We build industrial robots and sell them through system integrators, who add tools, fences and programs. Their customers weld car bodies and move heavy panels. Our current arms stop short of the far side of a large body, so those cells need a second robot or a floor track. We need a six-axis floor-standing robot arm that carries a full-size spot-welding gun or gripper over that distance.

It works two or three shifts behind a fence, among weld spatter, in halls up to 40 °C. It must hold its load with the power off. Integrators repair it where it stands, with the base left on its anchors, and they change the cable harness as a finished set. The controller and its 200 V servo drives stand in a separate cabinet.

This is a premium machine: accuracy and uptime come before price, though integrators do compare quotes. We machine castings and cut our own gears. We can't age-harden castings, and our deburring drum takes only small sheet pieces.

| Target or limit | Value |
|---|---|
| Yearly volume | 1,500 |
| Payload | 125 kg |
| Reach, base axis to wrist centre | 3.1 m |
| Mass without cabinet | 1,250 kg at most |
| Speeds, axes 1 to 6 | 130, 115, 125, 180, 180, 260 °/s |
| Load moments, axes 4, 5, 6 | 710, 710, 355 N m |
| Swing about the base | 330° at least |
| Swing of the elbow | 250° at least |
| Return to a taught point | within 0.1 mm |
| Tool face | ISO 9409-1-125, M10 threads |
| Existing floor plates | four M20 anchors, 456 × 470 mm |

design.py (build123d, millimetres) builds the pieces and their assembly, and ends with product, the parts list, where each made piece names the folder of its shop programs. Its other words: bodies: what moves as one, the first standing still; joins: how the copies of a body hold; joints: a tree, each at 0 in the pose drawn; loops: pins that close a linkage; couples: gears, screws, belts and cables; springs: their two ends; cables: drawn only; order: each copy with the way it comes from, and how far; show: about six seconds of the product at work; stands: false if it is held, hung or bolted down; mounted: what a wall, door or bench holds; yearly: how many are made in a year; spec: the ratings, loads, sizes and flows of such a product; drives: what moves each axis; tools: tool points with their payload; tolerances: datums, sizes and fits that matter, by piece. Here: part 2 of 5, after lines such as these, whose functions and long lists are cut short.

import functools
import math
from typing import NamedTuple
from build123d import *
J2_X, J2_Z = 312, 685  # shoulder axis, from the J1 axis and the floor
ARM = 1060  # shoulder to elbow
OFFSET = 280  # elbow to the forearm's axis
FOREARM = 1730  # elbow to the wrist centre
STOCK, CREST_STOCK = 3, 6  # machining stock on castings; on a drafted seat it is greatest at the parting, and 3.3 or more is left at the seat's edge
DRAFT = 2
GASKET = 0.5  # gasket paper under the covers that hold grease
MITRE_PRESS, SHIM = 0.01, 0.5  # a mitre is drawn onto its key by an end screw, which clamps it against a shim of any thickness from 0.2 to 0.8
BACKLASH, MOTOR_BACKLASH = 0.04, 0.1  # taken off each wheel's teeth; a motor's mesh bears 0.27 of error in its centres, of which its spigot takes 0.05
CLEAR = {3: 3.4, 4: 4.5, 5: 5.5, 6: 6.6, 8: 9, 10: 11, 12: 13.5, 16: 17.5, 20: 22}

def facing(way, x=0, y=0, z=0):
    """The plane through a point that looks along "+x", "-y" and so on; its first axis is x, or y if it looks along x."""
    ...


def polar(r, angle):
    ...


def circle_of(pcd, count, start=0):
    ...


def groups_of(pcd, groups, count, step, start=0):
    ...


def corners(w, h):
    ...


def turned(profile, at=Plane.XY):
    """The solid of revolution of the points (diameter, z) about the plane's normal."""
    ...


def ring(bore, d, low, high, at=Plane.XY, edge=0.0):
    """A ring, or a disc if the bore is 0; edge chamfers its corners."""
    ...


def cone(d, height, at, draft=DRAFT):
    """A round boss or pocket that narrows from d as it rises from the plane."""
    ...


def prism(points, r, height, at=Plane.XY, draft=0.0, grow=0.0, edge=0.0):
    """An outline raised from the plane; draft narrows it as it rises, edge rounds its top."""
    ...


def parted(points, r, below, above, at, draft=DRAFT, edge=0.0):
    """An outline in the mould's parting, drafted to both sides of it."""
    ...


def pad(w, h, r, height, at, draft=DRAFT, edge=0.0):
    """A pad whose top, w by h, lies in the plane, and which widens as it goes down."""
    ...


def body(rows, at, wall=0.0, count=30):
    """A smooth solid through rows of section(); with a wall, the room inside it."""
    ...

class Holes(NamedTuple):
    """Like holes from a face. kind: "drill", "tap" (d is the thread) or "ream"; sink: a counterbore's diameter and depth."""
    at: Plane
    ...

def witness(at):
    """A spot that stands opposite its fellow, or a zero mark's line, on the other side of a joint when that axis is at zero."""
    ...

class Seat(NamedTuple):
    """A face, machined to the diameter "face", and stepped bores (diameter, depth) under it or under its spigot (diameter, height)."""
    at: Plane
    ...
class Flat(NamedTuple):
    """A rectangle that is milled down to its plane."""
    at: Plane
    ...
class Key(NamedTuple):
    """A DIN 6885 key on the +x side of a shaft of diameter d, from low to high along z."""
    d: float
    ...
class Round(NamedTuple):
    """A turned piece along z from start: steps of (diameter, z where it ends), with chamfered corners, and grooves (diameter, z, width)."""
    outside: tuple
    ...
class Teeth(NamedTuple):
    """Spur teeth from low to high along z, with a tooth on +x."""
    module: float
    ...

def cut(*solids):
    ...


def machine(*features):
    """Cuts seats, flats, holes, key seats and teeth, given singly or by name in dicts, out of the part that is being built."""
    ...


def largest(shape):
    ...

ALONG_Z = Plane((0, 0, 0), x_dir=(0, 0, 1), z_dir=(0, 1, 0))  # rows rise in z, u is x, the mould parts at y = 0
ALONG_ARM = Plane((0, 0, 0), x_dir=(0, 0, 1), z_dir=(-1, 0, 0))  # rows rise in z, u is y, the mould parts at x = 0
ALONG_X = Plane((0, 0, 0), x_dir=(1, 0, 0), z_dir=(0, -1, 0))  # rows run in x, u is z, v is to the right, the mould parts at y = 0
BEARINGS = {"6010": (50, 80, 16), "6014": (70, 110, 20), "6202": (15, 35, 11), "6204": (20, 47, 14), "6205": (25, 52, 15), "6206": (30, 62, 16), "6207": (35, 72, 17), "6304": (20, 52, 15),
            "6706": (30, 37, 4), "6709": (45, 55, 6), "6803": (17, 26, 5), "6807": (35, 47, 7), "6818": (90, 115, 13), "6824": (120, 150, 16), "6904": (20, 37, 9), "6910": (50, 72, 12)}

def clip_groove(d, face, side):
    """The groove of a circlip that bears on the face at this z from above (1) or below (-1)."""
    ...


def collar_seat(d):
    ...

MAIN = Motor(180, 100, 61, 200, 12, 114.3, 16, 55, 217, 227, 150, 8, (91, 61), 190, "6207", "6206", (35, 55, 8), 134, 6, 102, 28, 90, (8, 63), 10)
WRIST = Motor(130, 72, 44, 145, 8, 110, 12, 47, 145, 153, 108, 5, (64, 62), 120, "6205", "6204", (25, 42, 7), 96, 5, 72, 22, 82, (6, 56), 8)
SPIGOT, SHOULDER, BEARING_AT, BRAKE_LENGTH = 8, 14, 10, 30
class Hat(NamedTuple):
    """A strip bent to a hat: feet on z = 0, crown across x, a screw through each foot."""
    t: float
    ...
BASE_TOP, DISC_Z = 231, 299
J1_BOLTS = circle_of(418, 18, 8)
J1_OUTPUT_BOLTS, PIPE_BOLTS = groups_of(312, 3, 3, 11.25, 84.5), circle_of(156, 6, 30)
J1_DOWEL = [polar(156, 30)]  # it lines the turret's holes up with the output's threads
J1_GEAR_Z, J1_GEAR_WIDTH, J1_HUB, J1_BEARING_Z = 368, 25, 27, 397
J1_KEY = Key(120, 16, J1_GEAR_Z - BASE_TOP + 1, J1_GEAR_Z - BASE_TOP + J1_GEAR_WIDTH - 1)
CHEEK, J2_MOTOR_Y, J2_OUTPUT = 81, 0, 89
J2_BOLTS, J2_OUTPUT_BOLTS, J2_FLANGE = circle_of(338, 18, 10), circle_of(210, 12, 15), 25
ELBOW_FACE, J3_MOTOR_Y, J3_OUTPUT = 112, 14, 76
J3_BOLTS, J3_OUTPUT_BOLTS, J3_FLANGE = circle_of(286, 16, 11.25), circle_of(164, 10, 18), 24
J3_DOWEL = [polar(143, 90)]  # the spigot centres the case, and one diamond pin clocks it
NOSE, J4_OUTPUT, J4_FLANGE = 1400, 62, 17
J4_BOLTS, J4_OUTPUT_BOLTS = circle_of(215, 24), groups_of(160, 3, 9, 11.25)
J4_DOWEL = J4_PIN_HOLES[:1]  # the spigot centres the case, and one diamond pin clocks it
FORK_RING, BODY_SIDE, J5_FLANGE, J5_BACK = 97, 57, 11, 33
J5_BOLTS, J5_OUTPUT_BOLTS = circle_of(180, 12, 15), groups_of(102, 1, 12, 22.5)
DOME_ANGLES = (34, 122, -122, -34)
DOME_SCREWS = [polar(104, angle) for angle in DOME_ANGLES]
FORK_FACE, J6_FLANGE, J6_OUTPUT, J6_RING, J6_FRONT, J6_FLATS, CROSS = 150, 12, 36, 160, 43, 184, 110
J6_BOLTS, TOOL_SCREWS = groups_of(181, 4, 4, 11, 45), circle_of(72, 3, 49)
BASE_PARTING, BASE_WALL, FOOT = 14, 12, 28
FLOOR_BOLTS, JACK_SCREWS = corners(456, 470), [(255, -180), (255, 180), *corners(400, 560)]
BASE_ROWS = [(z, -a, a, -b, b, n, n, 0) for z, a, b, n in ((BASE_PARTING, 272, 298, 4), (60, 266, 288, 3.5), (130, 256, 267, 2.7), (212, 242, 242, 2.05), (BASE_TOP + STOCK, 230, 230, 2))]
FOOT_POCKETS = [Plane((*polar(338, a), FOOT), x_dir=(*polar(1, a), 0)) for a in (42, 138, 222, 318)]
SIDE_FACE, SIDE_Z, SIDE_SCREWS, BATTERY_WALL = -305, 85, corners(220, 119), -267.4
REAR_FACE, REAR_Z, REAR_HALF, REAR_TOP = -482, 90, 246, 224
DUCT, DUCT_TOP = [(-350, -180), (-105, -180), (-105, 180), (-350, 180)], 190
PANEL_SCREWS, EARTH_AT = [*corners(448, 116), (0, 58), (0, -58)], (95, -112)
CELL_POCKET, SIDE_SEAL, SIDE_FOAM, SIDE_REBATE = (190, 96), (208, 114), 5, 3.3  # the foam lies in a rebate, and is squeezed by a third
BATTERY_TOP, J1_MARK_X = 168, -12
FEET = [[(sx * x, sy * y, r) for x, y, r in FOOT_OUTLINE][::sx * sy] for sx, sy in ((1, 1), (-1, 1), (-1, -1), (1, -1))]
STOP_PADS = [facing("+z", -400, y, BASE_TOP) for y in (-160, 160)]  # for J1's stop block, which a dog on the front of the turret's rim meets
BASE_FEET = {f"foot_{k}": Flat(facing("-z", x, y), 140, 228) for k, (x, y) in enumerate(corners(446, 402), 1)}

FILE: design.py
BASE_SEAT = dict(reducer_seat=Seat(facing("+z", z=BASE_TOP), 484, ((366.1, 37), (352, 48)), above=7), **{f"anchor_face_{k}": Seat(facing("+z", x, y, FOOT - 2), 48, above=3) for k, (x, y) in enumerate(FLOOR_BOLTS, 1)},
                 case_screws=Holes(facing("+z", z=BASE_TOP), J1_BOLTS, 12, 24, "tap"))
BASE_SIDE = dict(side_face=Flat(facing("-y", y=SIDE_FACE, z=SIDE_Z + 5), 280, 176, 7), gasket_rebate=Flat(facing("-y", y=SIDE_FACE + SIDE_REBATE, z=SIDE_Z), *SIDE_SEAL, SIDE_REBATE),
                 plate_screws=Holes(facing("-y", y=SIDE_FACE, z=SIDE_Z), SIDE_SCREWS, 8, 16, "tap"))
BASE_REAR = dict(rear_face=Flat(facing("-x", REAR_FACE, z=125), 520, 250, 8), panel_screws=Holes(facing("-x", REAR_FACE, z=REAR_Z), PANEL_SCREWS, 8, 16, "tap"),
                 earth_screw=Holes(facing("-x", REAR_FACE, z=REAR_Z), [EARTH_AT], 6, 14, "tap"))
BASE_JIG = dict(holder_screws=Holes(facing("-y", y=BATTERY_WALL, z=SIDE_Z), circle_of(160, 2), 5, 8, "tap"), battery_lead=Holes(facing("-y", y=BATTERY_WALL, z=SIDE_Z), [(80, 28)], 12, 22),
                jack_screws=Holes(facing("+z", z=FOOT), JACK_SCREWS, 10, FOOT + STOCK, "tap"),
                **{f"stop_pad_{k}": Holes(at, circle_of(40, 2, 90), 12, 20, "tap") for k, at in enumerate(STOP_PADS, 1)}, j1_witness=witness(facing("+z", J1_MARK_X, -296, BATTERY_TOP)),
                floor_bolts=Holes(facing("+z", z=FOOT), FLOOR_BOLTS, 24, FOOT + STOCK))  # for M20 anchors
JACK_SINK = 24  # countersinks under the feet take the heads of the fixture's screws


def rear_box(back):
    return [(back, -REAR_HALF), (-425, -REAR_HALF), (-300, -200), (-300, 200), (-425, REAR_HALF), (back, REAR_HALF)]


@functools.cache
def base_outside():
    with BuildPart() as part:
        add(body(BASE_ROWS, ALONG_Z, count=8))
        cut(*(prism(corners(200, 162), 32, 220, at, -DRAFT) for at in FOOT_POCKETS))
        add([parted(foot, 0, BASE_PARTING + STOCK, FOOT - BASE_PARTING, facing("+z", z=BASE_PARTING)) for foot in FEET])
        add(prism(corners(262, 110), 8, BATTERY_TOP - BASE_PARTING, facing("+z", 0, SIDE_FACE + 49, BASE_PARTING), 1.1, edge=5))
        add(prism(corners(30, 70), 9, 70, facing("+z", 0, -232, 155), edge=6))  # the post under the J1 zero mark
        add(prism(rear_box(REAR_FACE - 6), 18, REAR_TOP - BASE_PARTING, facing("+z", z=BASE_PARTING), 1.1, edge=6))
        add(prism(DUCT, 18, DUCT_TOP - BASE_PARTING, facing("+z", z=BASE_PARTING), 1.1, edge=6))
        add([pad(50, 70, 12, 12, at, 10) for at in STOP_PADS])
    return part.part


@functools.cache
def base_cores():
    with BuildPart() as room:
        add(body([(BASE_PARTING - 1, *BASE_ROWS[0][1:]), *BASE_ROWS[1:]], ALONG_Z, BASE_WALL, count=8))
        cut(*(prism(corners(200, 162), 32, 260, at.offset(-FOOT), -DRAFT, BASE_WALL - 1) for at in FOOT_POCKETS))
        cut(prism(corners(330, 120), 10, 260, facing("+z", 0, BATTERY_WALL + BASE_WALL - 60)), ring(0, 600, BASE_TOP - 42, BASE_TOP + 20))
        add([prism(points, 24, top - BASE_PARTING - 2 * BASE_WALL, facing("+z", z=BASE_PARTING + BASE_WALL), grow=-BASE_WALL - 2) for points, top in ((rear_box(REAR_FACE + 10), REAR_TOP), (DUCT, DUCT_TOP))])
        cut(*(prism(corners(26, 66), 12, 32, at.offset(-32)) for at in STOP_PADS))
        add(prism(corners(400, 84), 16, 80, facing("-x", REAR_FACE + 40, z=REAR_Z)))
        add(turned([(0, 150), (346, 150), (346, BASE_TOP - 34), (360, BASE_TOP - 34), (360, BASE_TOP + STOCK), (350, BASE_TOP + 40), (0, BASE_TOP + 40)]))
    return [room.part, prism(corners(*CELL_POCKET), 12, 72, facing("-y", y=BATTERY_WALL, z=SIDE_Z))]


@functools.cache
def base_casting():
    return base_outside().cut(*base_cores())


def make_base():
    with BuildPart() as part:
        add(base_casting(), clean=False)
        machine(BASE_FEET, BASE_SEAT, BASE_SIDE, BASE_REAR, BASE_JIG)
        cut(*(cone(JACK_SINK, JACK_SINK / 2 - 1, facing("+z", x, y), 45) for x, y in JACK_SCREWS))
    return part.part


# ---------------------------------------------------------------- turret
TURRET_PARTING, TURRET_WALL, MOTOR_WALL, DISC_D, DISC_TOP = 70, 13, 36, 588, 328
J1_MODULE, J1_PINION_TEETH, J1_GEAR_TEETH = 2.5, 21, 101
J1_MOTOR_Y, J1_MOTOR_Z, J2_MOTOR_TURN = -J1_MODULE * (J1_PINION_TEETH + J1_GEAR_TEETH) / 2, 455, -15
GEAR_ROOF, LUG_X, LUG_Y, LUG_Z = 436, (-85, 248), 324, 364
PIVOT_X, BALANCER_Y, PIVOT_Z, TRUNNION, EAR = -285, 235, 620, 160, 35
BEAM_X, BEAM_Z, BEAM_END = -250, 382, BALANCER_Y + TRUNNION + 2  # the beam that carries the balancer's outer bracket
BEAM_SECTION = (140, 100)  # at the parting; draft leaves 128 x 88 at its end, and 14 of wall beside the holes
BRACKET_BOLTS, PIN_SCREWS, PIN_D = corners(76, 42), [(-20, -29), (20, -29)], 40
BRACKET_DOWELS = circle_of(88, 2)  # they take the 2.5 kN m that the balancer puts on the joint
HANGER_SCREWS, HANGER_REACH = circle_of(44, 2), 88
J1_SCREW_SEAT, WELL_TOP, WELL_D = 345, 478, 26  # the turret is screwed onto J1's output from above, down wells in its floor
PIPE_SEAT, GRIP_SCREWS = 90.3, circle_of(104, 3, 30)
J1_OUTLET_AT = facing("+z", -106, -48, 461)
TURRET_HANGER_AT = Plane((108, CHEEK, 502), x_dir=(0, 0, 1), z_dir=(0, 1, 0))
J1_MARK_AT, MARK_SCREWS = facing("+z", J1_MARK_X, -272, 337), circle_of(28, 2)
# z, rear, front, right, left, fullness at the rear and at the front, waist
TURRET_ROWS = [(z, rear, front, right - TURRET_PARTING, left - TURRET_PARTING, n0, n1, waist) for z, rear, front, right, left, n0, n1, waist in (
    (322, -272, 276, -282, 272, 2.05, 2.05, 0), (342, -252, 300, -256, 262, 2.1, 2.2, 10), (385, -218, 362, -218, 250, 2.3, 2.6, 40), (440, -176, 428, -186, 240, 2.6, 3, 90),
    (480, -80, 452, -164, 232, 2.8, 3.2, 160), (540, 50, 474, -130, 200, 2.8, 3, 240), (600, 104, 497, -104, 170, 2.7, 2.8, 290), (685, 115, 510, -90, 150, 2.7, 2.7, 312),
    (785, 142, 482, -74, 150, 2.4, 2.5, 312), (828, 176, 448, -48, 150, 2.2, 2.3, 312), (858, 217, 407, -14, 150, 2.1, 2.2, 312), (876, 262, 362, 22, 150, 2.1, 2.1, 312), (882, 290, 334, 48, 150, 2, 2, 312))]
SHOULDER_AT = facing("-y", J2_X, J2_MOTOR_Y, J2_Z)
CUP = [(60, -188, 130), (146, -70, 130), (146, 144, 140), (-150, 144, 135), (-175, -40, 60), (-430, -60, 20), (-430, -218, 20), (-150, -218, 200)]
ARM_SILL, SILL_END = 204, 400  # the sill's top under the J2 axis, clear of the lower arm on its forward stop, and the x where its wall ends in the window
ARM_ROOM = [(-560, -288, 20), (-60, -288, 100), (100, -ARM_SILL, 40), (260, -ARM_SILL, 20), (260, 260, 20), (-560, 260, 20)]
SILL_WINDOW = [(-41, -40), (41, -40), (41, 52, 3), (-41, 52, 3)]  # open toward the arm's hub
EAR_WEB = [(PIVOT_X - 64, PIVOT_Z + 66, 48), (PIVOT_X - 30, 380, 40), (-235, 335, 10), (-165, 335, 10), (-165, 450, 10), (100, 470, 10), (150, 640, 10), (-90, 600, 300)]
J1_MOTOR_AT = facing("+z", 0, J1_MOTOR_Y, J1_MOTOR_Z)
J2_MOTOR_AT = Plane(SHOULDER_AT.location * Rot(0, 0, J2_MOTOR_TURN))
EAR_AT = facing("-y", PIVOT_X, BALANCER_Y - TRUNNION - 2 - EAR, PIVOT_Z)
BEAM_AT = facing("+y", BEAM_X, BEAM_END, BEAM_Z)
STOP_PAD = [(440, 520, 8), (556, 590, 8), (568, 648, 6), (480, 645, 8)]  # the tapped pads beside the joints take stop blocks, which are an option
# J2's fixed stops. Going forward, the lower arm's mark pad lands on the stop pad before the springs are solid; the pad's top is levelled to meet it flat
# Going back, it meets this lug behind the cheek before the arm can reach the balancer
J2_STOP, J2_STOP_LEAN = [(-16, 178), (-46, 210, 24), (-46, 286), (-68, 286), (-135, 130)], 60.8
J2_STOP_AT = Plane(facing("-y", J2_X, TURRET_PARTING, J2_Z).location * Rot(0, 0, J2_STOP_LEAN))
TURRET_UNDER = dict(output_seat=Seat(facing("-z", z=DISC_Z), 610, ((350.1, 6),)), output_screws=Holes(facing("-z", z=DISC_Z + 6), [(x, -y) for x, y in J1_OUTPUT_BOLTS], CLEAR[16], J1_SCREW_SEAT - DISC_Z - 4),
                    output_dowel=Holes(facing("-z", z=DISC_Z + 6), [(x, -y) for x, y in J1_DOWEL], 12, 21, "ream"),
                    bearing_seat=Seat(facing("-z", z=J1_BEARING_Z - 1), 170, ((150, 17), (140, 20), (PIPE_SEAT, GEAR_ROOF - J1_BEARING_Z + 2)), fits=(0, 2)))
TURRET_TOP = dict(motor_seat=Seat(J1_MOTOR_AT, 258, ((MAIN.spigot, SPIGOT + 1),), above=18), motor_screws=MAIN.bolts(J1_MOTOR_AT, 24, "tap"), outlet_face=Seat(J1_OUTLET_AT, 24, above=6),
                  screw_wells=Holes(facing("+z", z=WELL_TOP), J1_OUTPUT_BOLTS, WELL_D, WELL_TOP - J1_SCREW_SEAT))
TURRET_FIXTURE = Holes(facing("+z", z=DISC_TOP + 6), [polar(283, angle) for angle in (75, 90, 120, 184, 196)], 9, DISC_TOP + 10 - DISC_Z)
TURRET_RIGHT = dict(motor_seat=Seat(SHOULDER_AT, 252, ((MAIN.spigot, SPIGOT + 1), (70, MOTOR_WALL + 2))), motor_screws=MAIN.bolts(J2_MOTOR_AT, 24, "tap"), fitting_holes=Holes(SHOULDER_AT, [polar(111, 81), polar(111, 92)], 6, 10, "tap"),
                    pivot_seat=Seat(EAR_AT, 96, ((PIN_D, EAR + 2),)), pin_screws=Holes(EAR_AT, PIN_SCREWS, 6, 12, "tap"), grease_ports=Holes(SHOULDER_AT, circle_of(220, 2, J2_MOTOR_TURN), 12, MOTOR_WALL + 4, "tap"))
TURRET_LEFT = dict(reducer_seat=Seat(facing("+y", J2_X, CHEEK, J2_Z), 420, ((300.1, 21),)), case_screws=Holes(facing("+y", J2_X, CHEEK, J2_Z), J2_BOLTS, 12, 24, "tap"),
                   hanger_face=Flat(Plane(TURRET_HANGER_AT.location * Pos(0, -HANGER_REACH / 2 - 10)), 96, 170), hanger_screws=Holes(TURRET_HANGER_AT, HANGER_SCREWS, 8, 14, "tap"),
                   beam_end=Flat(BEAM_AT, BEAM_SECTION[0] + 12, BEAM_SECTION[1] + 12), bracket_screws=Holes(BEAM_AT, BRACKET_BOLTS, 16, 30, "tap"), bracket_dowels=Holes(BEAM_AT, BRACKET_DOWELS, 12, 21, "ream"))
TURRET_JIG = dict(**{f"fork_lift_lug_{k}": Holes(facing(way, x, y, LUG_Z), circle_of(45, 2), 16, 28, "tap") for k, (x, (way, y)) in enumerate((x, side) for x in LUG_X for side in (("-y", -LUG_Y), ("+y", LUG_Y)))},
                  stop_pad=Holes(facing("-y", y=36), [(510, 619), (541, 611), (521, 588), (495, 569)], 12, 20, "tap", above=10), top_pad=Holes(facing("+z", 370, 48, 890), circle_of(32, 2), 6, 10, "tap", above=1),
                  rim=Holes(facing("+x", DISC_D / 2, 0, 316), circle_of(30, 2), 10, 16, "tap", above=1), mark_screws=Holes(J1_MARK_AT, MARK_SCREWS, 3, 7, "tap"), j2_witness=witness(facing("+z", J2_X, 72, TURRET_ROWS[-1][0])),
                  grease_way=Holes(J1_OUTLET_AT, [(0, 0)], 8, 70), grease_outlet=Holes(J1_OUTLET_AT, [(0, 0)], 12, 20, "tap"), grip_screws=Holes(facing("+z", z=GEAR_ROOF), GRIP_SCREWS, 6, 12, "tap"))


def turret_cup(grow=0.0):
    return prism(CUP, 20, 330, facing("-y", J2_X, J2_MOTOR_Y - STOCK + grow, J2_Z), -DRAFT, grow)


def turret_arm_room(grow=0.0):
    return prism(ARM_ROOM, 20, 300, facing("-y", J2_X, CHEEK + STOCK + 300 - grow, J2_Z), 1, grow + 5.2)


@functools.cache
def turret_outside():
    parting = facing("-y", y=TURRET_PARTING)
    with BuildPart() as part:
        add(body(TURRET_ROWS, Plane(parting.origin, ALONG_Z.x_dir, ALONG_Z.z_dir), count=26))
        cut(turret_cup(), turret_arm_room())
        add(turned([(0, DISC_Z - STOCK), (DISC_D, DISC_Z - STOCK), (DISC_D, DISC_TOP - 4), (DISC_D - 8, DISC_TOP), (DISC_D - 120, DISC_TOP + 12), (0, DISC_TOP + 12)]), clean=False)
        add(turned([(0, 380), (300, 380), (296, GEAR_ROOF - 14), (268, GEAR_ROOF), (0, GEAR_ROOF)]), clean=False)
        add(prism([(-96, 428), (96, 428), (96, J1_MOTOR_Z + STOCK), (-96, J1_MOTOR_Z + STOCK)], 4, 200, facing("-y", y=J1_MOTOR_Y + 106), 1, 3.5, edge=6), clean=False)  # the J1 motor's table
        add(turned([(0, 330), (150, 330), (118, 365), (122, 395), (180, 432), (0, 432)], facing("+z", 0, J1_MOTOR_Y)), clean=False)
        add([pad(96, 44, 21.9, 200, facing(way, x, y, LUG_Z), 1, 3) for x in LUG_X for way, y in (("-y", -LUG_Y), ("+y", LUG_Y))], clean=False)
        add(parted(EAR_WEB, 10, 3, TURRET_PARTING - EAR_AT.origin.Y + STOCK, parting), clean=False)
        add(parted(corners(*BEAM_SECTION), 14, BEAM_END + STOCK - TURRET_PARTING, 60, facing("-y", BEAM_X, TURRET_PARTING, BEAM_Z), 1), clean=False)
        add(pad(56, 22, 6, 12, J1_MARK_AT, 15), clean=False)
        add(parted(STOP_PAD, 8, CHEEK + STOCK - TURRET_PARTING, TURRET_PARTING - 36, parting, 4), clean=False)
        add(parted(J2_STOP, 8, CHEEK + STOCK - TURRET_PARTING, 20, J2_STOP_AT, 1), clean=False)
        add(parted([(340, 860), (400, 840), (400, 890), (340, 890)], 6, CHEEK + STOCK - TURRET_PARTING, 48, parting, 1), clean=False)
    return part.part


@functools.cache
def turret_cores():
    with BuildPart() as room:
        add(body(TURRET_ROWS[1:8], Plane((0, TURRET_PARTING, 0), ALONG_Z.x_dir, ALONG_Z.z_dir), TURRET_WALL, count=16))
        cut(turret_cup(TURRET_WALL), turret_arm_room(TURRET_WALL))
        cut(ring(0, 404, -200, 200, SHOULDER_AT), turned([(0, 320), (364, 320), (364, 346), (294, 356), (294, 560), (0, 560)]))
        cut(prism(corners(420, 420), 30, 160, facing("+z", -100, -250, J1_MOTOR_Z - 43)), prism(corners(104, 180), 20, 110, facing("+z", 0, -200, 320)))
    gears = turned([(0, DISC_Z - 24), (336, DISC_Z - 24), (344, DISC_Z - STOCK), (344, DISC_Z + 3), (266, DISC_Z + 3), (266, J1_BEARING_Z - 1), (170, J1_BEARING_Z - 1), (164, J1_BEARING_Z - 1 - STOCK), (144, J1_BEARING_Z - 1 - STOCK),
                    (144, J1_BEARING_Z + 13), (84, J1_BEARING_Z + 13), (84, GEAR_ROOF), (124, GEAR_ROOF), (124, 540), (0, 540)])
    pinion = turned([(0, 346), (74, 346), (74, J1_MOTOR_Z - 6), (108, J1_MOTOR_Z - 6), (108, J1_MOTOR_Z + 30), (0, J1_MOTOR_Z + 30)], facing("+z", 0, J1_MOTOR_Y))
    reducer = turned([(0, -10), (64, -10), (64, MOTOR_WALL), (286, MOTOR_WALL), (286, CHEEK - 18), (294, CHEEK - 18), (294, CHEEK + 30), (0, CHEEK + 30)], facing("+y", J2_X, J2_MOTOR_Y, J2_Z))
    window = prism(SILL_WINDOW, 23, 120, Plane((373, 132, 464), x_dir=(0, 1, 0), z_dir=(2, 0, -1)), -DRAFT)
    window = window.cut(turret_arm_room(TURRET_WALL).split(Plane.YZ.offset(SILL_END), Keep.BOTTOM))
    slot = prism([(8, 348), (52, 348), (52, 432), (8, 432)], 12, 200, facing("+x", 240))
    cable_way = ring(0, 76, -90, 30, Plane(TURRET_HANGER_AT.location * Pos(0, -HANGER_REACH)))
    beam = prism(corners(76, 44), 18, 420, facing("-y", BEAM_X, BEAM_END - 48, BEAM_Z))
    beam = beam.fuse(prism(corners(140, 30), 12, 62, facing("+x", BEAM_X, 60, BEAM_Z - 9)))  # a bridge rests it on the main core
    return [largest(room.part), gears, pinion, reducer, window, slot, cable_way, beam]


@functools.cache
def turret_casting():
    casting = turret_outside()
    for core in turret_cores():
        casting = casting.cut(core)
    return casting


def make_turret():
    with BuildPart() as part:
        add(turret_casting(), clean=False)
        machine(TURRET_UNDER, TURRET_TOP, TURRET_RIGHT, TURRET_LEFT, TURRET_JIG, TURRET_FIXTURE)
    return part.part


# ---------------------------------------------------------------- lower arm: origin on the J2 axis, z toward the elbow
ARM_WALL, J2_RIM, J3_RIM = 9, 97, 130
J2_FLOOR, J3_FLOOR, HUB_WALL = CHEEK + J2_OUTPUT, ELBOW_FACE + J3_OUTPUT, 24
# z, inner side, outer side, half depth, fullness
ARM_ROWS = [(z, y0, y1, -h, h, n, n, (y0 + y1) / 2) for z, y0, y1, h, n in (
    (-196, 60, 240, 30, 5), (-189, 55, 246, 59, 5), (-172, 50, 256, 99, 5), (-142, 45, 272, 139, 5), (-98, 45, 292, 172, 5), (0, 45, 334, 199, 5), (100, 62, 370, 198, 5), (200, 94, 394, 192, 4.8),
    (300, 120, 404, 185, 4.8), (450, 146, 401, 170, 4.8), (600, 165, 387, 161, 4.8), (750, 175, 363, 157, 4.8), (870, 160, 334, 158, 4.8), (960, 112, 309, 166, 5), (1060, 88, 281, 170, 5),
    (1144, 88, 257, 148, 5), (1181, 90, 247, 119, 5), (1206, 94, 240, 85, 5), (1222, 98, 235, 51, 5), (1228, 102, 231, 25, 5))]
J2_HUB, HUB_FLARE = 392, 27  # inside the arm, the J2 hub flares at 45 degrees into the wall behind its milled rim
HEEL = 14  # the core's lower end is this much narrower on each side, where the outside rounds in under the hub
ARM_CORE_ROWS = [(z, y0, y1, x0 + HEEL, x1 - HEEL, *rest) for z, y0, y1, x0, x1, *rest in ARM_ROWS[2:3]] + ARM_ROWS[3:-3]
WINDOWS, WINDOW, FIXTURE_BOSSES = (400, 776), (74, 124), (380, 332)
# z, floor, half width of the trough along the inner side
TROUGH_ROWS = [(z, floor - 110, floor, -h, h, 3, 3, floor - 55) for z, floor, h in ((308, 119, 60), (356, 142, 70), (450, 160, 72), (600, 179, 70), (750, 189, 68), (830, 183, 66), (880, 152, 58))]
CRANK_X, CRANK_Z, CLEVIS_GAP, CLEVIS_EAR = -243, -28, 54, 18
CRANK_AT = facing("+y", CRANK_X, BALANCER_Y + CLEVIS_GAP / 2 + CLEVIS_EAR, CRANK_Z)
MARK_AT = facing("-y", y=66, z=260)
J2_MARK_AT, J3_MARK_Z = Plane(MARK_AT.location * Pos(0, -14)), -6
SLEEVE_X, PAD_DRAFT = 72, 1.1
SADDLE_AT = [Plane((SLEEVE_X, y, z), x_dir=(*polar(1, -PAD_DRAFT), 0), z_dir=(*polar(1, 90 - PAD_DRAFT), 0)) for y, z in ((406, 254), (347, 880))]
SADDLE = Hat(2.66, 56, 54, 124, 76, 98, 9)
ARM_INNER = dict(j2_seat=Seat(facing("-y", y=J2_RIM), 404, ((372, 27), (308, 62), (270.1, J2_FLOOR - J2_RIM)), fits=(2,)),
                 j3_seat=Seat(facing("-y", y=J3_RIM, z=ARM), 346, ((318, 22), (262, 46), (224.1, J3_FLOOR - J3_RIM)), fits=(2,)),
                 mark_pad=Flat(MARK_AT, 116, 96), mark_holes=Holes(MARK_AT, [(-16, 14), (16, 14)], 10, 16, "tap"))
ARM_OUTER = dict(j2_screws=Holes(facing("+y", y=J2_FLOOR + HUB_WALL), J2_OUTPUT_BOLTS, CLEAR[16], HUB_WALL + 1, sink=(26, 2), above=1),
                 j3_screws=Holes(facing("+y", y=J3_FLOOR + HUB_WALL, z=ARM), J3_OUTPUT_BOLTS, CLEAR[16], HUB_WALL + 1, sink=(26, 2), above=1),
                 crank_seat=Seat(CRANK_AT, 92, ((PIN_D, 2 * CLEVIS_EAR + CLEVIS_GAP),), above=5), pin_screws=Holes(CRANK_AT, PIN_SCREWS, 6, 12, "tap"))
ARM_JIG = dict(lower_saddle=Holes(SADDLE_AT[0], SADDLE.holes.points, 8, 11.5, "tap"), upper_saddle=Holes(SADDLE_AT[1], SADDLE.holes.points, 8, 11.5, "tap"), stop_pad=Holes(facing("-y", y=128), [(131, 888), (104, 869)], 10, 16, "tap"),
               mark_screws=Holes(J2_MARK_AT, MARK_SCREWS, 3, 7, "tap", above=STOCK), fitting_holes=Holes(MARK_AT, [(-18, -26), (18, -26)], 4, 8, "tap", above=STOCK), j3_witness=witness(facing("+x", 167.5, 138, ARM + J3_MARK_Z)))
ARM_FIXTURE = [Holes(facing("+y", y=y + 42, z=z), corners(44, 36), 9, 44) for z, y in zip(WINDOWS, FIXTURE_BOSSES)]

@functools.cache
def arm_outside():
    with BuildPart() as part:
        add(body(ARM_ROWS, ALONG_ARM, count=32))
        cut(prism(corners(600, 900), 20, 100, facing("-y", y=J2_RIM - STOCK)), prism(corners(600, 600), 20, 100, facing("-y", y=J3_RIM - STOCK, z=ARM)))
        add(parted([(MARK_AT.origin.Y - STOCK, 227), (135, 227), (135, 304), (MARK_AT.origin.Y - STOCK, 294)], 8, 46, 46, facing("+x"), 1), clean=False)
        add(prism([(78, 880), (112, 838), (156, 878), (128, 920)], 9, 66, facing("-y", y=194), 3, 3.5, edge=4), clean=False)
        for at in SADDLE_AT:
            top, z = at.origin.Y + SLEEVE_X * math.tan(math.radians(PAD_DRAFT)), at.origin.Z
            add(parted([(top - 85, z - 46), (top, z - 46), (top, z + 46), (top - 85, z + 46)], 7, 60, 138, facing("+x"), PAD_DRAFT), clean=False)
        for side in (-1, 1):
            y = BALANCER_Y + side * (CLEVIS_GAP + CLEVIS_EAR) / 2
            add(prism([(CRANK_X - 62, CRANK_Z + 8, 44), (-140, CRANK_Z - 92, 5), (-170, CRANK_Z + 130, 5)], 5, CLEVIS_EAR + STOCK * (side > 0), facing("-y", y=y + CLEVIS_EAR / 2 + STOCK * (side > 0)), grow=22), clean=False)
    return part.part


@functools.cache
def arm_cores():
    with BuildPart() as room:
        add(body(ARM_CORE_ROWS, ALONG_ARM, ARM_WALL, count=24))
        cut(body(TROUGH_ROWS, ALONG_ARM, -ARM_WALL, count=12))
        cut(*(prism(corners(68, 60), 12, 60, facing("+y", y=y, z=z)) for z, y in zip(WINDOWS, FIXTURE_BOSSES)))
        cut(ring(0, J2_HUB, 0, J2_FLOOR + HUB_WALL, facing("+y")), ring(0, 336, 0, J3_FLOOR + HUB_WALL, facing("+y", z=ARM)))
        cut(cone(J2_HUB + 2 * HUB_FLARE, 2 * HUB_FLARE, facing("+y", y=J2_RIM - STOCK), 45))
    openings = [ring(0, 270, 220, 420, facing("+y")), ring(0, 216, 220, 340, facing("+y", z=ARM))]
    openings += [prism(corners(*WINDOW), WINDOW[0] / 2, 120, facing("-y", y=225, z=z)) for z in WINDOWS]
    j2 = turned([(0, 60), (366, 60), (366, J2_RIM + 24), (302, J2_RIM + 24), (302, J2_RIM + 59), (264, J2_RIM + 59), (264, J2_FLOOR - STOCK), (0, J2_FLOOR - STOCK)], facing("+y"))
    j3 = turned([(0, 90), (312, 90), (312, J3_RIM + 19), (256, J3_RIM + 19), (256, J3_RIM + 43), (218, J3_RIM + 43), (218, J3_FLOOR - STOCK), (0, J3_FLOOR - STOCK)], facing("+y", z=ARM))
    return [largest(room.part), body(TROUGH_ROWS, ALONG_ARM, count=12), *openings, j2, j3]


@functools.cache
def arm_casting():
    casting = arm_outside()
    for core in arm_cores():
        casting = casting.cut(core)
    return casting


def make_lower_arm():
    with BuildPart() as part:
        add(arm_casting(), clean=False)
        machine(ARM_INNER, ARM_OUTER, ARM_JIG, *ARM_FIXTURE)
    return part.part


# ---------------------------------------------------------------- forearm: origin on the J3 axis, x toward the wrist
FOREARM_WALL, ELBOW_WEB, TAIL, TAIL_STOCK, PLATE, BULKHEAD = 13, 34, -288, 5, 25.4, -213  # the bulkhead closes the wrist motors' gearbox
# x, underside, top, left, right, fullness below and above the axis
FOREARM_ROWS = [(x, z0, z1, -left, right, n0, n1, OFFSET) for x, z0, z1, left, right, n0, n1 in (
    (TAIL - TAIL_STOCK, 116, 454, 156, 124, 4.6, 4.6), (-235, 108, 450, 150, 123, 4.6, 4.4), (-192, 70, 445, 128, 122, 4.2, 4.3), (-158, -20, 441, 120, 122, 4.2, 4.2), (-120, -102, 437, 114, 122, 4.6, 4), (-60, -152, 430, 110, 123, 5, 3.8),
    (0, -166, 423, 109, 125, 5, 3.6), (70, -160, 416, 109, 128, 5, 3.3), (130, -122, 410, 109, 131, 4.8, 3), (172, -35, 406, 110, 131, 4.2, 2.8), (218, 56, 401, 112, 128, 3.2, 2.5), (282, 114, 395, 112, 122, 2.5, 2.2),
    (360, 148, 390, 110, 114, 2.15, 2.05), (500, 168, 385, 105, 106, 2, 2), (620, 183, 378, 98, 98, 2, 2))]
TUBE = [(470, 102), (1000, 100), (1100, 88), (NOSE - 20, 117)]  # the poles of its outline: x, radius; it ends in a land round the J4 reducer's threads
# Its core. Bays: front, rear, top at the front, depth, left, right, upper corner radius, lower corner radius. Throat: x, y, z, slope, diameter, back, ahead
FOREARM_BAYS = [(20, BULKHEAD + 42, 407, 340, 96, 110, 74, 20), (150, 10, 394, 320, 95, 113, 84, 40), (236, 140, 386, 230, 97, 114, 95, 90), (336, 226, 377, 206, 96, 104, 99, 99)]
FOREARM_THROAT = [(108, -7, 101, 54, 202, -70, 190), (193, -6, 189, 38, 200, -110, 100), (285, -3, 241, 22, 194, -80, 70), (384, -1, 265, 10, 184, -70, 50), (440, -1, 281, -2, 186, -120, 0)]
FOREARM_BORE = [(0, 420), (184, 420), (184, 550), (172, 560), (172, 1240), (190, 1270), (190, NOSE - 40), (0, NOSE - 40)]
ELBOW_CUP = [(-290, -200, 20), (60, -200, 20), (84, -112, 40), (136, -50, 70), (136, 74, 70), (70, 140, 70), (-130, 140, 50), (-160, 98, 30), (-290, 98, 20)]
SCOOP = [(-252, 60, 20), (-20, 60, 20), (30, 130, 20), (-90, 176, 120), (-252, 176, 60)]
TAIL_AT, NOSE_AT, J3_MOTOR_AT = facing("-x", TAIL, z=OFFSET), facing("+x", NOSE, z=OFFSET), facing("-y", y=J3_MOTOR_Y)
PLATE_SCREWS = [(-62, 152), (15, 154), (100, 150), (143, 70), (138, -128), (60, -162), (-50, -161), (-113, 0)]  # across, down
TOP_PADS = ((-262, 458), (-112, 443), (226, 406))
BUNDLE_AT, BUNDLE_SCREWS = facing("-y", y=-154), [(232, 219), (128, 10)]
WRIST_TIE_SPOT, WRIST_TIE_SLOPE, TIE_STEM = (-106, -140, 201), 0.1, Holes(facing("+x", -18), [(8, 0)], 5, 7, above=1)  # the tie round the wrist motors' leads, and the hole for its stem
WRIST_TIE_AT = Plane(WRIST_TIE_SPOT, x_dir=(0, -1, 0), z_dir=(-1, 0, WRIST_TIE_SLOPE))
HANGER_AT = Plane((448, 126, OFFSET - 10), x_dir=(-1, 0, 0), z_dir=(0, 1, 0))  # its gland passes the lower arm at both ends of J3's range
# J3's fixed stop: the ends of this rib on the left flank meet the lower arm's stop pad, before the gland can reach the arm
J3_STOP, J3_STOP_AT = [(165, 128), (197, 146), (154, 214, 60), (73, 240), (70, 198), (126, 174, 60)], facing("-y", y=150)
J3_MARK_AT = Plane((166, 103, J3_MARK_Z), x_dir=(0, 0, 1), z_dir=(1, 0, 0))
GEARBOX_ROOM = [(-103, -70, 30), (-103, -151, 50), (122, -151, 55), (124, 60, 60), (114, 140, 45), (-45, 140, 30), (-91, 100, 30), (-91, 30, 30), (-103, 10, 30)]
PLATE_DOWELS, CORE_HOLE = [(143, 30), (-20, -162)], (186, 128)
J4_BEARING_X, FEEDER_PAD = BULKHEAD + 3, facing("+y", BULKHEAD + 16, 157, OFFSET - 20)  # the bulkhead's riser stands on this pad
FOREARM_RIGHT = dict(motor_face=Flat(J3_MOTOR_AT, MAIN.size + 2, MAIN.size + 2), motor_seat=Seat(J3_MOTOR_AT, 118, ((MAIN.spigot, SPIGOT + 1), (70, ELBOW_WEB - J3_MOTOR_Y + 2)), above=0.5), motor_screws=MAIN.bolts(J3_MOTOR_AT, 24, "tap"),
                     grease_ports=Holes(J3_MOTOR_AT.offset(STOCK), [polar(108, 90), polar(108, 180)], 12, ELBOW_WEB - J3_MOTOR_Y + STOCK + 4, "tap"),
                     bracket_screws=Holes(BUNDLE_AT, BUNDLE_SCREWS, 8, 16, "tap"), fitting_boss=Holes(facing("-y", 392, -128, 212), [(0, 0)], 8, 12, "tap"))
FOREARM_LEFT = dict(reducer_seat=Seat(facing("+y", y=ELBOW_FACE), 344, ((256.1, 20),)), case_screws=Holes(facing("+y", y=ELBOW_FACE), J3_BOLTS, 12, 39, "tap"),
                    case_dowels=Holes(facing("+y", y=ELBOW_FACE), J3_DOWEL, 12, 21, "ream", collar_seat(12)), hanger_screws=Holes(HANGER_AT, HANGER_SCREWS, 8, 14, "tap"))
FOREARM_TAIL = dict(plate_face=Flat(facing("-x", TAIL, 20, OFFSET + 5), 316, 370, TAIL_STOCK + 0.5), plate_screws=Holes(TAIL_AT, PLATE_SCREWS, 8, 18, "tap"),
                    diamond_pin=Holes(TAIL_AT, PLATE_DOWELS[:1], 8, 12, "ream", collar_seat(8)), dowel=Holes(TAIL_AT, PLATE_DOWELS[1:], 8, 12, "ream"),
                    bearing_seat=Seat(facing("-x", J4_BEARING_X, z=OFFSET), 120, ((110, 20), (100, 22), (90, 32), (76, 42)), above=7, fits=(0, 2)))
FOREARM_NOSE = dict(reducer_seat=Seat(NOSE_AT, 246, ((180.1, 22),), above=CREST_STOCK), case_screws=Holes(NOSE_AT, J4_BOLTS, 8, 25, "tap"), case_dowels=Holes(NOSE_AT, J4_DOWEL, 6, 15, "ream", collar_seat(6)))
FIXTURE_HOLES = dict(across=Holes(facing("+y", CORE_HOLE[0], 118, CORE_HOLE[1]), [(0, 0), *groups_of(36, 1, 4, 60, 60)], 9, 56), along=Holes(facing("-x", BULKHEAD, z=OFFSET), [polar(72, a) for a in (0, 60, 180, 270)], 8, 46, "tap"))
FOREARM_JIG = dict(**{f"top_pad_{k}": Holes(facing("+z", x, 0, z - 1.5), [(0, -40), (0, 40)], 8, 10, "tap", above=1.5) for k, (x, z) in enumerate(TOP_PADS)}, nose_pad=Holes(facing("+z", 1298, 0, 413), [(0, -24), (0, 24)], 8, 12, "tap", above=2),
                   stop_pad=Holes(facing("-z", 44, 54, -170), circle_of(24, 2, 90), 8, 12, "tap", above=1), mark_screws=Holes(J3_MARK_AT, MARK_SCREWS, 3, 7, "tap"), j4_witness=witness(facing("+y", NOSE - 8, TUBE[-1][1], OFFSET)),
                   tie_stem=TIE_STEM._replace(at=Plane(WRIST_TIE_AT.location * TIE_STEM.at.location)))


def elbow_cup(grow=0.0):
    return prism(ELBOW_CUP, 20, 180, facing("-y", y=grow), -DRAFT, grow)


def elbow_scoop(grow=0.0):
    return prism(SCOOP, 20, 45, facing("-y", y=-96 + grow), -42, grow / 2)


@functools.cache
def forearm_outside():
    parting = facing("-y")
    with BuildPart() as part:
        with BuildSketch(Plane((0, 0, OFFSET))):
            with BuildLine():
                Bezier(*TUBE)
                Polyline(TUBE[-1], (NOSE + STOCK, TUBE[-1][1]), (NOSE + STOCK, 0), (TUBE[0][0], 0), TUBE[0])
            make_face()
        revolve(axis=Axis((0, 0, OFFSET), (1, 0, 0)))
        add(body(FOREARM_ROWS, ALONG_X, count=24), clean=False)
        add(turned([(0, -52), (292, -52), (322, 0), (320, ELBOW_FACE + STOCK), (0, ELBOW_FACE + STOCK)], facing("+y")), clean=False)
        cut(elbow_cup(), elbow_scoop())
        add([parted([(x - 20, z - 24), (x + 20, z - 24), (x + 20, z), (x - 20, z)], 7, 60, 60, parting) for x, z in TOP_PADS], clean=False)
        add(parted([(1268, 366), (1328, 366), (1328, 415), (1268, 415)], 7, 42, 42, parting), clean=False)
        add(parted([(-10, -172), (66, -172), (66, -140), (-10, -150)], 8, 92, 50, parting), clean=False)  # the stop pad under the elbow
        add(prism(J3_STOP, 5, 30, J3_STOP_AT, -3).fuse(prism(J3_STOP, 5, 28, J3_STOP_AT.offset(26), -40, -1)), clean=False)  # the stop rib, on its flared foot
        add(cone(54, 32, FIXTURE_HOLES["across"].at.offset(-32)), clean=False)  # a flat boss for the fixture's holes
        add(cone(34, 62, facing("-y", BUNDLE_SCREWS[0][0], -92, BUNDLE_SCREWS[0][1])), clean=False)
        add(prism([(112, -6), (165, -20), (165, 40), (112, 26)], 12, 169, facing("-y", y=15), 1, 1.5), clean=False)
        add(cone(34, 48, facing("-y", 392, -80, 212), 4), clean=False)
        add([pad(74, 30, 14, 34, HANGER_AT, 6), pad(48, 15, 5, 14, J3_MARK_AT, 5), pad(84, 150, 36, 52, FEEDER_PAD, 4)], clean=False)
    return part.part


@functools.cache
def forearm_cores():
    with BuildPart() as room:
        for front, rear, top, depth, left, right, upper, lower in FOREARM_BAYS:
            at = Plane((front, 0, top), x_dir=(0, -1, 0), z_dir=(-1, 0, 0.085))
            add(prism([(-left, -depth, lower), (right, -depth, lower), (right, 0, upper), (-left, 0, upper)], 0, front - rear, at), clean=False)
        for x, y, z, slope, d, back, ahead in FOREARM_THROAT:
            add(ring(0, d, back, ahead, Plane((x, y, z), z_dir=Vector(1, 0, 0).rotate(Axis.Y, -slope))), clean=False)
        cut(elbow_cup(FOREARM_WALL), elbow_scoop(FOREARM_WALL), ring(0, 316, 0, 140, facing("+y")), ring(0, 1100, TAIL - 20, BULKHEAD + 42, facing("+x", z=OFFSET)))
        add(turned(FOREARM_BORE, facing("+x", z=OFFSET)), clean=False)
    gearbox = prism(GEARBOX_ROOM, 30, 110, facing("-x", BULKHEAD, z=OFFSET))
    shafts = turned([(0, BULKHEAD - 10), (104, BULKHEAD - 10), (104, J4_BEARING_X + 17), (70, J4_BEARING_X + 17), (70, BULKHEAD + 60), (0, BULKHEAD + 60)], facing("+x", z=OFFSET))
    reducer = turned([(0, 0), (64, 0), (64, ELBOW_WEB), (268, ELBOW_WEB), (280, ELBOW_WEB + 6), (280, ELBOW_FACE - 62), (246, ELBOW_FACE - 46), (246, ELBOW_FACE - 17), (250, ELBOW_FACE - 17), (250, ELBOW_FACE + 30), (0, ELBOW_FACE + 30)], facing("+y"))
    reducer = reducer.cut(*(cone(30, MOTOR_WALL, at, 4) for at in MAIN.bolts(facing("+y", y=J3_MOTOR_Y), 1, "tap").planes()))
    motor = cone(266, 50, J3_MOTOR_AT.offset(STOCK))
    return [largest(room.part), gearbox, shafts, reducer, motor, ring(0, 174, -50, 50, NOSE_AT), cone(60, 90, facing("-y", CORE_HOLE[0], -70, CORE_HOLE[1])), cone(24, 70, facing("-z", 1216, 0, OFFSET - 70))]


@functools.cache
def forearm_casting():
    casting = forearm_outside()
    for core in forearm_cores():
        casting = casting.cut(core)
    return casting


def make_forearm():
    with BuildPart() as part:
        add(forearm_casting(), clean=False)
        machine(FOREARM_RIGHT, FOREARM_LEFT, FOREARM_TAIL, FOREARM_NOSE, FOREARM_JIG, FIXTURE_HOLES)
    return part.part


# ---------------------------------------------------------------- wrist body: origin at the wrist centre
NECK_FOOT, NECK_FLANGE, BARREL = NOSE + J4_OUTPUT - FOREARM, 18, 124
NECK_AT, CARTRIDGE_SEAT = facing("-x", NECK_FOOT), 20
CARTRIDGE_SCREWS, CARRIER_SCREWS = circle_of(108, 4, 45), circle_of(74, 6, 30)
BODY_REAR = dict(output_seat=Seat(NECK_AT, 256, ((130.05, 6), (122, CARTRIDGE_SEAT), (96, 56)), CREST_STOCK, (0, 2)), cartridge_screws=Holes(NECK_AT.offset(-CARTRIDGE_SEAT), CARTRIDGE_SCREWS, 5, 10, "tap"),
                 output_screws=Holes(NECK_AT, [(y, -z) for y, z in J4_OUTPUT_BOLTS], CLEAR[8], NECK_FLANGE + STOCK + 1))
BODY_RIGHT = dict(output_seat=Seat(facing("-y", y=-BODY_SIDE), 140, ((84.05, 8), (83, 31)), CREST_STOCK), output_screws=Holes(facing("-y", y=-BODY_SIDE), J5_OUTPUT_BOLTS, 8, 17, "tap"))
BODY_LEFT = dict(carrier_seat=Seat(facing("+y", y=BODY_SIDE), 140, ((60, 28),), CREST_STOCK), carrier_screws=Holes(facing("+y", y=BODY_SIDE), CARRIER_SCREWS, 6, 12, "tap"))
BODY_JIG = {name: Holes(facing(way, NECK_FOOT + 10, y, 0), [(0, -45), (0, 45)], 6, 9, "tap", above=2) for name, way, y in (("right_pad", "-y", -107), ("left_pad", "+y", 107))}
BODY_JIG |= dict(j4_witness=witness(facing("+y", NECK_FOOT + 6, 108)), j5_witness=witness(facing("+z", 0, 52, BARREL / 2)))
SCREW_LAND, LAND_WIDTH = 146, 12  # the flange is faced down to this diameter, under the heads of the output screws


@functools.cache
def body_outside():
    front, pads = NECK_FOOT + NECK_FLANGE + STOCK, NECK_FOOT - 2.5
    with BuildPart() as part:
        with BuildSketch(Plane.XZ):
            with BuildLine():
                Polyline((front + 1, 71), (front - 1.5, 98), (NECK_FOOT - STOCK, 98), (NECK_FOOT - STOCK, 0), (-20, 0), (-20, 56), (-150, 56))
                ThreePointArc((-150, 56), (-205, 60), (front + 8, 66))
                Line((front + 8, 66), (front + 1, 71))
            make_face()
        revolve(axis=Axis.X)
        add(ring(0, BARREL, -BODY_SIDE - STOCK, BODY_SIDE + STOCK, facing("+y")))
        add(parted([(pads, -108), (front, -108), (front, 108), (pads, 108)], 2, 56, 56, Plane.XY, 1.1))
    return part.part


def body_cores():
    neck = turned([(0, NECK_FOOT - 40), (116, NECK_FOOT - 40), (116, NECK_FOOT + CARTRIDGE_SEAT - STOCK), (90, NECK_FOOT + CARTRIDGE_SEAT - STOCK), (90, NECK_FOOT + 55), (97, NECK_FOOT + 58), (97, -45), (84, -40), (84, -10), (0, -10)], facing("+x"))
    return [neck, turned([(0, -95), (79, -95), (79, 30), (54, 30), (54, 90), (0, 90)], facing("+y"))]


@functools.cache
def body_casting():
    return body_outside().cut(body_cores()[0]).cut(body_cores()[1])


def make_wrist_body():
    with BuildPart() as part:
        add(body_casting(), clean=False)
        cut(ring(SCREW_LAND, 256, NECK_FOOT + NECK_FLANGE, NECK_FOOT + NECK_FLANGE + LAND_WIDTH, facing("+x")))
        machine(BODY_REAR, BODY_RIGHT, BODY_LEFT, BODY_JIG)
    return part.part


# ---------------------------------------------------------------- fork: origin at the wrist centre, x toward the tool
FORK_GAP, FORK_LEFT, FORK_D = 60.5, 90, 223
FORK_ROWS = [(x, y0, y1, -h, h, n, n, 0) for x, y0, y1, h, n in ((20, -95, 88, 108, 5), (70, -94, 88, 107, 4.6), (115, -94, 88, 101, 4), (FORK_FACE + STOCK, -95, 92, 97, 3.3))]
COVER_OUTLINE = [(-74, -78, 66), (149, -51, 32), (149, 51, 32), (-74, 78, 66)]
FORK_THROAT = [(-130, -140, 10), (140, -140, 5), (140, -96, 20), (69, 0, 42), (140, 96, 20), (140, 140, 5), (-130, 140, 10)]
COVER_SCREWS = [(-63, 0), (-32, 56), (50, 51), (116, 43), (116, -43), (50, -51), (-32, -56)]
COVER_DOWELS, FORK_PORT = [(84, 48), (84, -48)], (122, 8)  # the dowels keep the idler on its centres
CROSS_BEARINGS, CROSS_SEAT, CROSS_LIP, SUPPORT_Y = (39, 69), BEARINGS["6304"][1], 49.2, 71  # the small mitre passes the lip
CROSS_SHIM_Y = CROSS_BEARINGS[1] + BEARINGS["6304"][2]
CROSS_CLIP = clip_groove(CROSS_SEAT, CROSS_SHIM_Y + SHIM, 1)
LEFT_AT, FACE_AT, RING_AT = facing("+y", y=FORK_LEFT), facing("+x", FORK_FACE), facing("-y", y=-FORK_RING)
FORK_RIGHT = dict(reducer_seat=Seat(RING_AT, 236, ((156.05, FORK_RING - FORK_GAP + 1),), CREST_STOCK), case_screws=Holes(RING_AT, J5_BOLTS, 8, 16, "tap"), grease_port=Holes(facing("-y", y=-92), [FORK_PORT], 8, 18, "tap", (15, 1), 4))
FORK_SIDE = dict(cover_face=Flat(facing("+y", 40, FORK_LEFT), 250, 170, CREST_STOCK), bearing_seat=Seat(LEFT_AT, 120, ((115, FORK_LEFT - SUPPORT_Y), (110, FORK_LEFT - SUPPORT_Y + 8), (100, 31)), fits=(0, 1)), cover_screws=Holes(LEFT_AT, COVER_SCREWS, 6, 12, "tap"),
                 diamond_pin=Holes(LEFT_AT, COVER_DOWELS[:1], 8, 11, "ream", collar_seat(8)), dowel=Holes(LEFT_AT, COVER_DOWELS[1:], 8, 11, "ream"),
                 cross_seat=Seat(facing("+y", CROSS, FORK_LEFT), 60, ((CROSS_SEAT, FORK_LEFT - CROSS_BEARINGS[0]), (CROSS_LIP, 78)), groove=(CROSS_CLIP[0], CROSS_CLIP[1] - FORK_LEFT, CROSS_CLIP[2])))
FORK_JIG = dict(fitting_holes=Holes(facing("-y", 126, -80), [(0, -66), (0, 66)], 6, 8, "tap", above=8), j5_witness=witness(facing("+z", 0, 66, 69)))
FORK_FRONT = dict(reducer_seat=Seat(FACE_AT, 232, ((150.05, 8),), CREST_STOCK), case_screws=Holes(FACE_AT, J6_BOLTS, 8, 15, "tap"))


@functools.cache
def fork_outside():
    with BuildPart() as part:
        add(body(FORK_ROWS, Plane.XY, count=8))
        cut(prism([(-20, -140), (130, -140), (130, 140), (-20, 140)], 5, 60, facing("+y", y=FORK_GAP - 2)))
        add(ring(0, FORK_D, FORK_GAP - 5, FORK_RING + STOCK, facing("-y")), clean=False)
        add(prism(COVER_OUTLINE, 30, FORK_LEFT + STOCK - FORK_GAP + 5, facing("+y", y=FORK_GAP - 5)), clean=False)
        cut(prism(FORK_THROAT, 10, 2 * FORK_GAP, facing("-y", y=FORK_GAP)))
    return part.part


def fork_cores():
    bevels = turned([(0, CROSS - 10), (56, CROSS - 10), (56, FORK_FACE - 5), (144, FORK_FACE - 5), (144, FORK_FACE + 30), (0, FORK_FACE + 30)], facing("+x"))
    grease_way = ring(0, 24, 0, 77, facing("-y", FORK_PORT[0], 0, FORK_PORT[1]))
    return [ring(0, 150, 50, 130, facing("-y")), ring(0, 94, 50, 120, facing("+y")), bevels, ring(0, 44, 0, 120, facing("+y", CROSS)), grease_way]


@functools.cache
def fork_casting():
    casting = fork_outside()
    for core in fork_cores():
        casting = casting.cut(core)
    return casting


def make_fork():
    with BuildPart() as part:
        add(fork_casting(), clean=False)
        machine(FORK_RIGHT, FORK_SIDE, FORK_FRONT, FORK_JIG)
    return part.part


# the dome over the J5 reducer: its rim at z = 0
DOME_HEIGHT, DOME_CROWN, DOME_SKIRT, DOME_SEAT = 52, 137, 23, 17
DOME_PORT = Holes(facing("+z", 84, 0, 38), [(0, 0)], 8, 16, "tap", (15, 1), 13)
DOME_RIM = dict(rim=Seat(facing("-z"), 240))
SCALLOP_D, SCALLOP_R = 22, 109.5  # the screws sit in scallops that are open to the rim
DOME_HOLES = dict(**{f"scallop_{k}": Seat(facing("+z", *polar(SCALLOP_R, angle), DOME_SEAT), SCALLOP_D, above=21) for k, angle in enumerate(DOME_ANGLES, 1)},
                  screws=Holes(facing("+z", z=DOME_SEAT), DOME_SCREWS, CLEAR[5], DOME_SEAT + 1), grease_port=DOME_PORT)


def dome_outside():
    with BuildPart() as part:
        with BuildSketch(Plane.XZ):
            with BuildLine():
                Polyline((DOME_CROWN / 2, DOME_HEIGHT), (0, DOME_HEIGHT), (0, -STOCK), (FORK_D / 2, -STOCK), (FORK_D / 2 - 0.6, DOME_SKIRT))
                ThreePointArc((FORK_D / 2 - 0.6, DOME_SKIRT), (92, 41), (DOME_CROWN / 2, DOME_HEIGHT))
            make_face()
        revolve(axis=Axis.Z)
    return part.part


def dome_core():
    return turned([(0, -STOCK), (197, -STOCK), (196, 10), (160, 30), (124, 45), (0, 45)])


def make_dome():
    with BuildPart() as part:
        add(dome_outside())
        cut(dome_core())
        machine(DOME_RIM, DOME_HOLES)
    return part.part


# the cover over the J6 spur gears: its rim at z = 0
COVER_HEIGHT, COVER_ROOF, SPUR_Y, SPUR_WIDTH = 33, 25, 97, 12
IDLER_BEARINGS, IDLER_TOP, IDLER_SHOULDER, PIN_SEAT = (-4, 7), 18, 20, (28, 20)  # from the spur gears' inner face; the seat's diameter and depth, on which the peak load bears with 30 MPa
IDLER_BOSS = SPUR_Y + IDLER_SHOULDER - FORK_LEFT - GASKET
BOSS_TOP = IDLER_BOSS + PIN_SEAT[1] + 4.5
COVER_ROOM = [(-47, -50, 44), (142, -30, 26), (142, 30, 26), (-47, 50, 44)]
COVER_INSIDE = dict(rim=Flat(facing("-z", 40), 250, 170), idler_seat=Seat(facing("-z", CROSS / 2, 0, IDLER_BOSS), 48, (PIN_SEAT,), above=3), dowels=Holes(facing("-z"), COVER_DOWELS, 8, 11, "ream"))
COVER_HOLES = dict(screws=Holes(facing("+z", z=COVER_HEIGHT), COVER_SCREWS, CLEAR[6], COVER_HEIGHT + 1, sink=(11, 13), above=1))


def cover_outside():
    with BuildPart() as part:
        add(prism(COVER_OUTLINE, 30, COVER_HEIGHT + STOCK, Plane.XY.offset(-STOCK), DRAFT, edge=5))
        add(cone(56, BOSS_TOP - COVER_HEIGHT + 1, facing("+z", CROSS / 2, 0, COVER_HEIGHT - 1), 12))
    return part.part


def cover_core():
    with BuildPart() as part:
        add(prism(COVER_ROOM, 30, COVER_ROOF + STOCK, Plane.XY.offset(-STOCK), 1, grow=1.5))
    return part.part


def make_gear_cover():
    with BuildPart() as part:
        add(cover_outside())
        cut(cover_core())
        machine(COVER_INSIDE, COVER_HOLES)
    return part.part


# ---------------------------------------------------------------- gears and shafts
# The wrist's pairs have 0.08 of play, and those at its motors 0.2: 0.9 arc minutes at the flange on J6, 0.3 on J5. The spur gears' flanks aren't ground after hardening
class Wheel(NamedTuple):
    """A spur gear: its turned blank, its teeth and the key that drives it."""
    blank: Round
    teeth: Teeth
    key: Key = None

    @property
    def keyway(self):
        return self.key.keyway(self.blank.start, self.blank.outside[-1][1])


def make_wheel(wheel):
    with BuildPart() as part:
        add(wheel.blank.solid())
        machine(wheel.teeth)
        if wheel.key:
            cut(wheel.keyway)
    return part.part


def pinion(m, module, count, hub, low, high):
    """It lies between the motor shaft's shoulder and an end washer."""
    teeth, end = Teeth(module, count, low, high, MOTOR_BACKLASH), -m.reach - 1
    steps = [(hub, low)] * (low > end) + [(teeth.tip, high), (hub, -SHOULDER)]
    return Wheel(Round(tuple(steps), ((m.shaft + 0.01, -SHOULDER),), end), teeth, m.shaft_key)


# J1's pair has 0.2 of play, 0.14 mm at full reach. The seats' 0.05, the spigot's 0.05, and 0.08 from quench and shrink fit may close the centres by 0.18, which takes 0.13 of it
J1_TEETH = Teeth(J1_MODULE, J1_GEAR_TEETH, 0, J1_GEAR_WIDTH, MOTOR_BACKLASH)
J1_GEAR = Wheel(Round(((J1_TEETH.tip, J1_GEAR_WIDTH), (138, J1_HUB)), ((119.95, J1_HUB),)), J1_TEETH, J1_KEY)  # shrunk on: the fit bears 1,100 N m, and the peak is 360
J1_PINION = pinion(MAIN, J1_MODULE, J1_PINION_TEETH, 42, -MAIN.reach - 1, J1_GEAR_Z + J1_GEAR_WIDTH + 1 - J1_MOTOR_Z)

# The wrist's rear stage: z runs forward from the forearm's tail. The centre gears are stepped, so each pinion passes those behind its own
# The nest is located both ways: its four bearings stand shoulder to shoulder between the bulkhead and a shim in the motor plate, which is picked to leave no end play
REAR_MODULE, REAR_RADIUS, CENTRE_WIDTH, PINION_TEETH = 2, 96, 14, {4: 24, 5: 29, 6: 39}
CENTRE_TEETH = {k: 2 * REAR_RADIUS // REAR_MODULE - count for k, count in PINION_TEETH.items()}
MOTOR_ANGLE, GEAR_Z = {4: 125, 5: 235, 6: 35}, {4: 43, 5: 25, 6: 7}
TUBES = {4: (63.5, 3.1), 5: (44.45, 1.5), 6: (28.575, 1.5)}  # diameter, wall
# Each shaft is two tubes with a turned spool between them, welded in a line-up fixture and straightened to 0.1 of run-out. A sealed ball bearing is pressed onto each inner spool and slides
# into the next spool's bore, so it comes out with its shaft. The nest would whirl at 3,300 rpm, and runs at up to 2,470
SPOOL, STEADY_MIDDLE, STEADIES = 90, 870, {5: "6709", 6: "6706"}
STEADY_Z = {k: STEADY_MIDDLE - BEARINGS[size][2] / 2 for k, size in STEADIES.items()}
# A lip seal ahead of each inner gear's bearing keeps the grease out of the nest. It is slipped over its shaft before the steady, and driven into the next gear with a split drift before that shaft goes home
NEST_SEALS, NEST_SEAL_Z = {5: (50, 65, 8), 6: (32, 42, 7)}, {5: GEAR_Z[4] + 21, 6: GEAR_Z[5] + 15}
SEAL_RAMP, LAND_END = 4, {4: 112, **{k: z + 3 for k, z in NEST_SEAL_Z.items()}}
TUBE_START, SOCKET, SOCKET_D = {4: 123, 5: 78, 6: 54}, 12, 69
OVER_TUBE, IN_TUBE = {k: d + 0.1 for k, (d, _) in TUBES.items()}, {k: d - 2 * wall - 0.1 for k, (d, wall) in TUBES.items()}
PINIONS = {k: pinion(WRIST, REAR_MODULE, PINION_TEETH[k], 36, -PLATE - GASKET - z - CENTRE_WIDTH - 0.5, -PLATE - GASKET - z + 0.5) for k, z in GEAR_Z.items()}


def centre_gear(k, behind, ahead, inside, start):
    """Its end is welded to the drive shaft; its bore lets the next shaft's steady bearing through."""
    teeth, end = Teeth(REAR_MODULE, CENTRE_TEETH[k], GEAR_Z[k], GEAR_Z[k] + CENTRE_WIDTH, MOTOR_BACKLASH), TUBE_START[k] + SOCKET
    ramps = ((LAND_END[k], SEAL_RAMP),) if k in NEST_SEALS else ()
    return Wheel(Round(*(tuple((d, z or end) for d, z in steps) for steps in ((*behind, (teeth.tip, teeth.high), *ahead), inside)), start, ramps=ramps), teeth)

CENTRE_GEARS = {4: centre_gear(4, (), ((80, J4_BEARING_X - TAIL), (70, LAND_END[4]), (SOCKET_D, None)), ((72, GEAR_Z[4] + 12), (NEST_SEALS[5][1], NEST_SEAL_Z[5]), (56, TUBE_START[4]), (OVER_TUBE[4], None)), GEAR_Z[4]),
                5: centre_gear(5, (), ((55, GEAR_Z[4]), (NEST_SEALS[5][0], LAND_END[5]), (TUBES[5][0], TUBE_START[5]), (IN_TUBE[5], None)), ((47, GEAR_Z[5] + 7), (NEST_SEALS[6][1], NEST_SEAL_Z[6]), (37.5, None)), GEAR_Z[5]),
                6: centre_gear(6, ((20, -GASKET), (24, GEAR_Z[6])), ((38.5, GEAR_Z[5]), (35, GEAR_Z[5] + 8), (NEST_SEALS[6][0], LAND_END[6]), (TUBES[6][0], TUBE_START[6]), (IN_TUBE[6], None)), (), -GASKET - 9)}

# The two bevel pinions in the wrist's neck: z runs back from the wrist centre
# The J5 mesh is set by a shim under the cartridge's flange, cut from sheet of 0.3 to 0.76; a lock nut preloads the cartridge's bearings
CARTRIDGE_SHIM, PINION_BACK = 0.46, 80
CARTRIDGE_FRONT, CARTRIDGE_FLANGE, CARTRIDGE_BACK = PINION_BACK + 4, -NECK_FOOT - CARTRIDGE_SEAT + CARTRIDGE_SHIM, 256
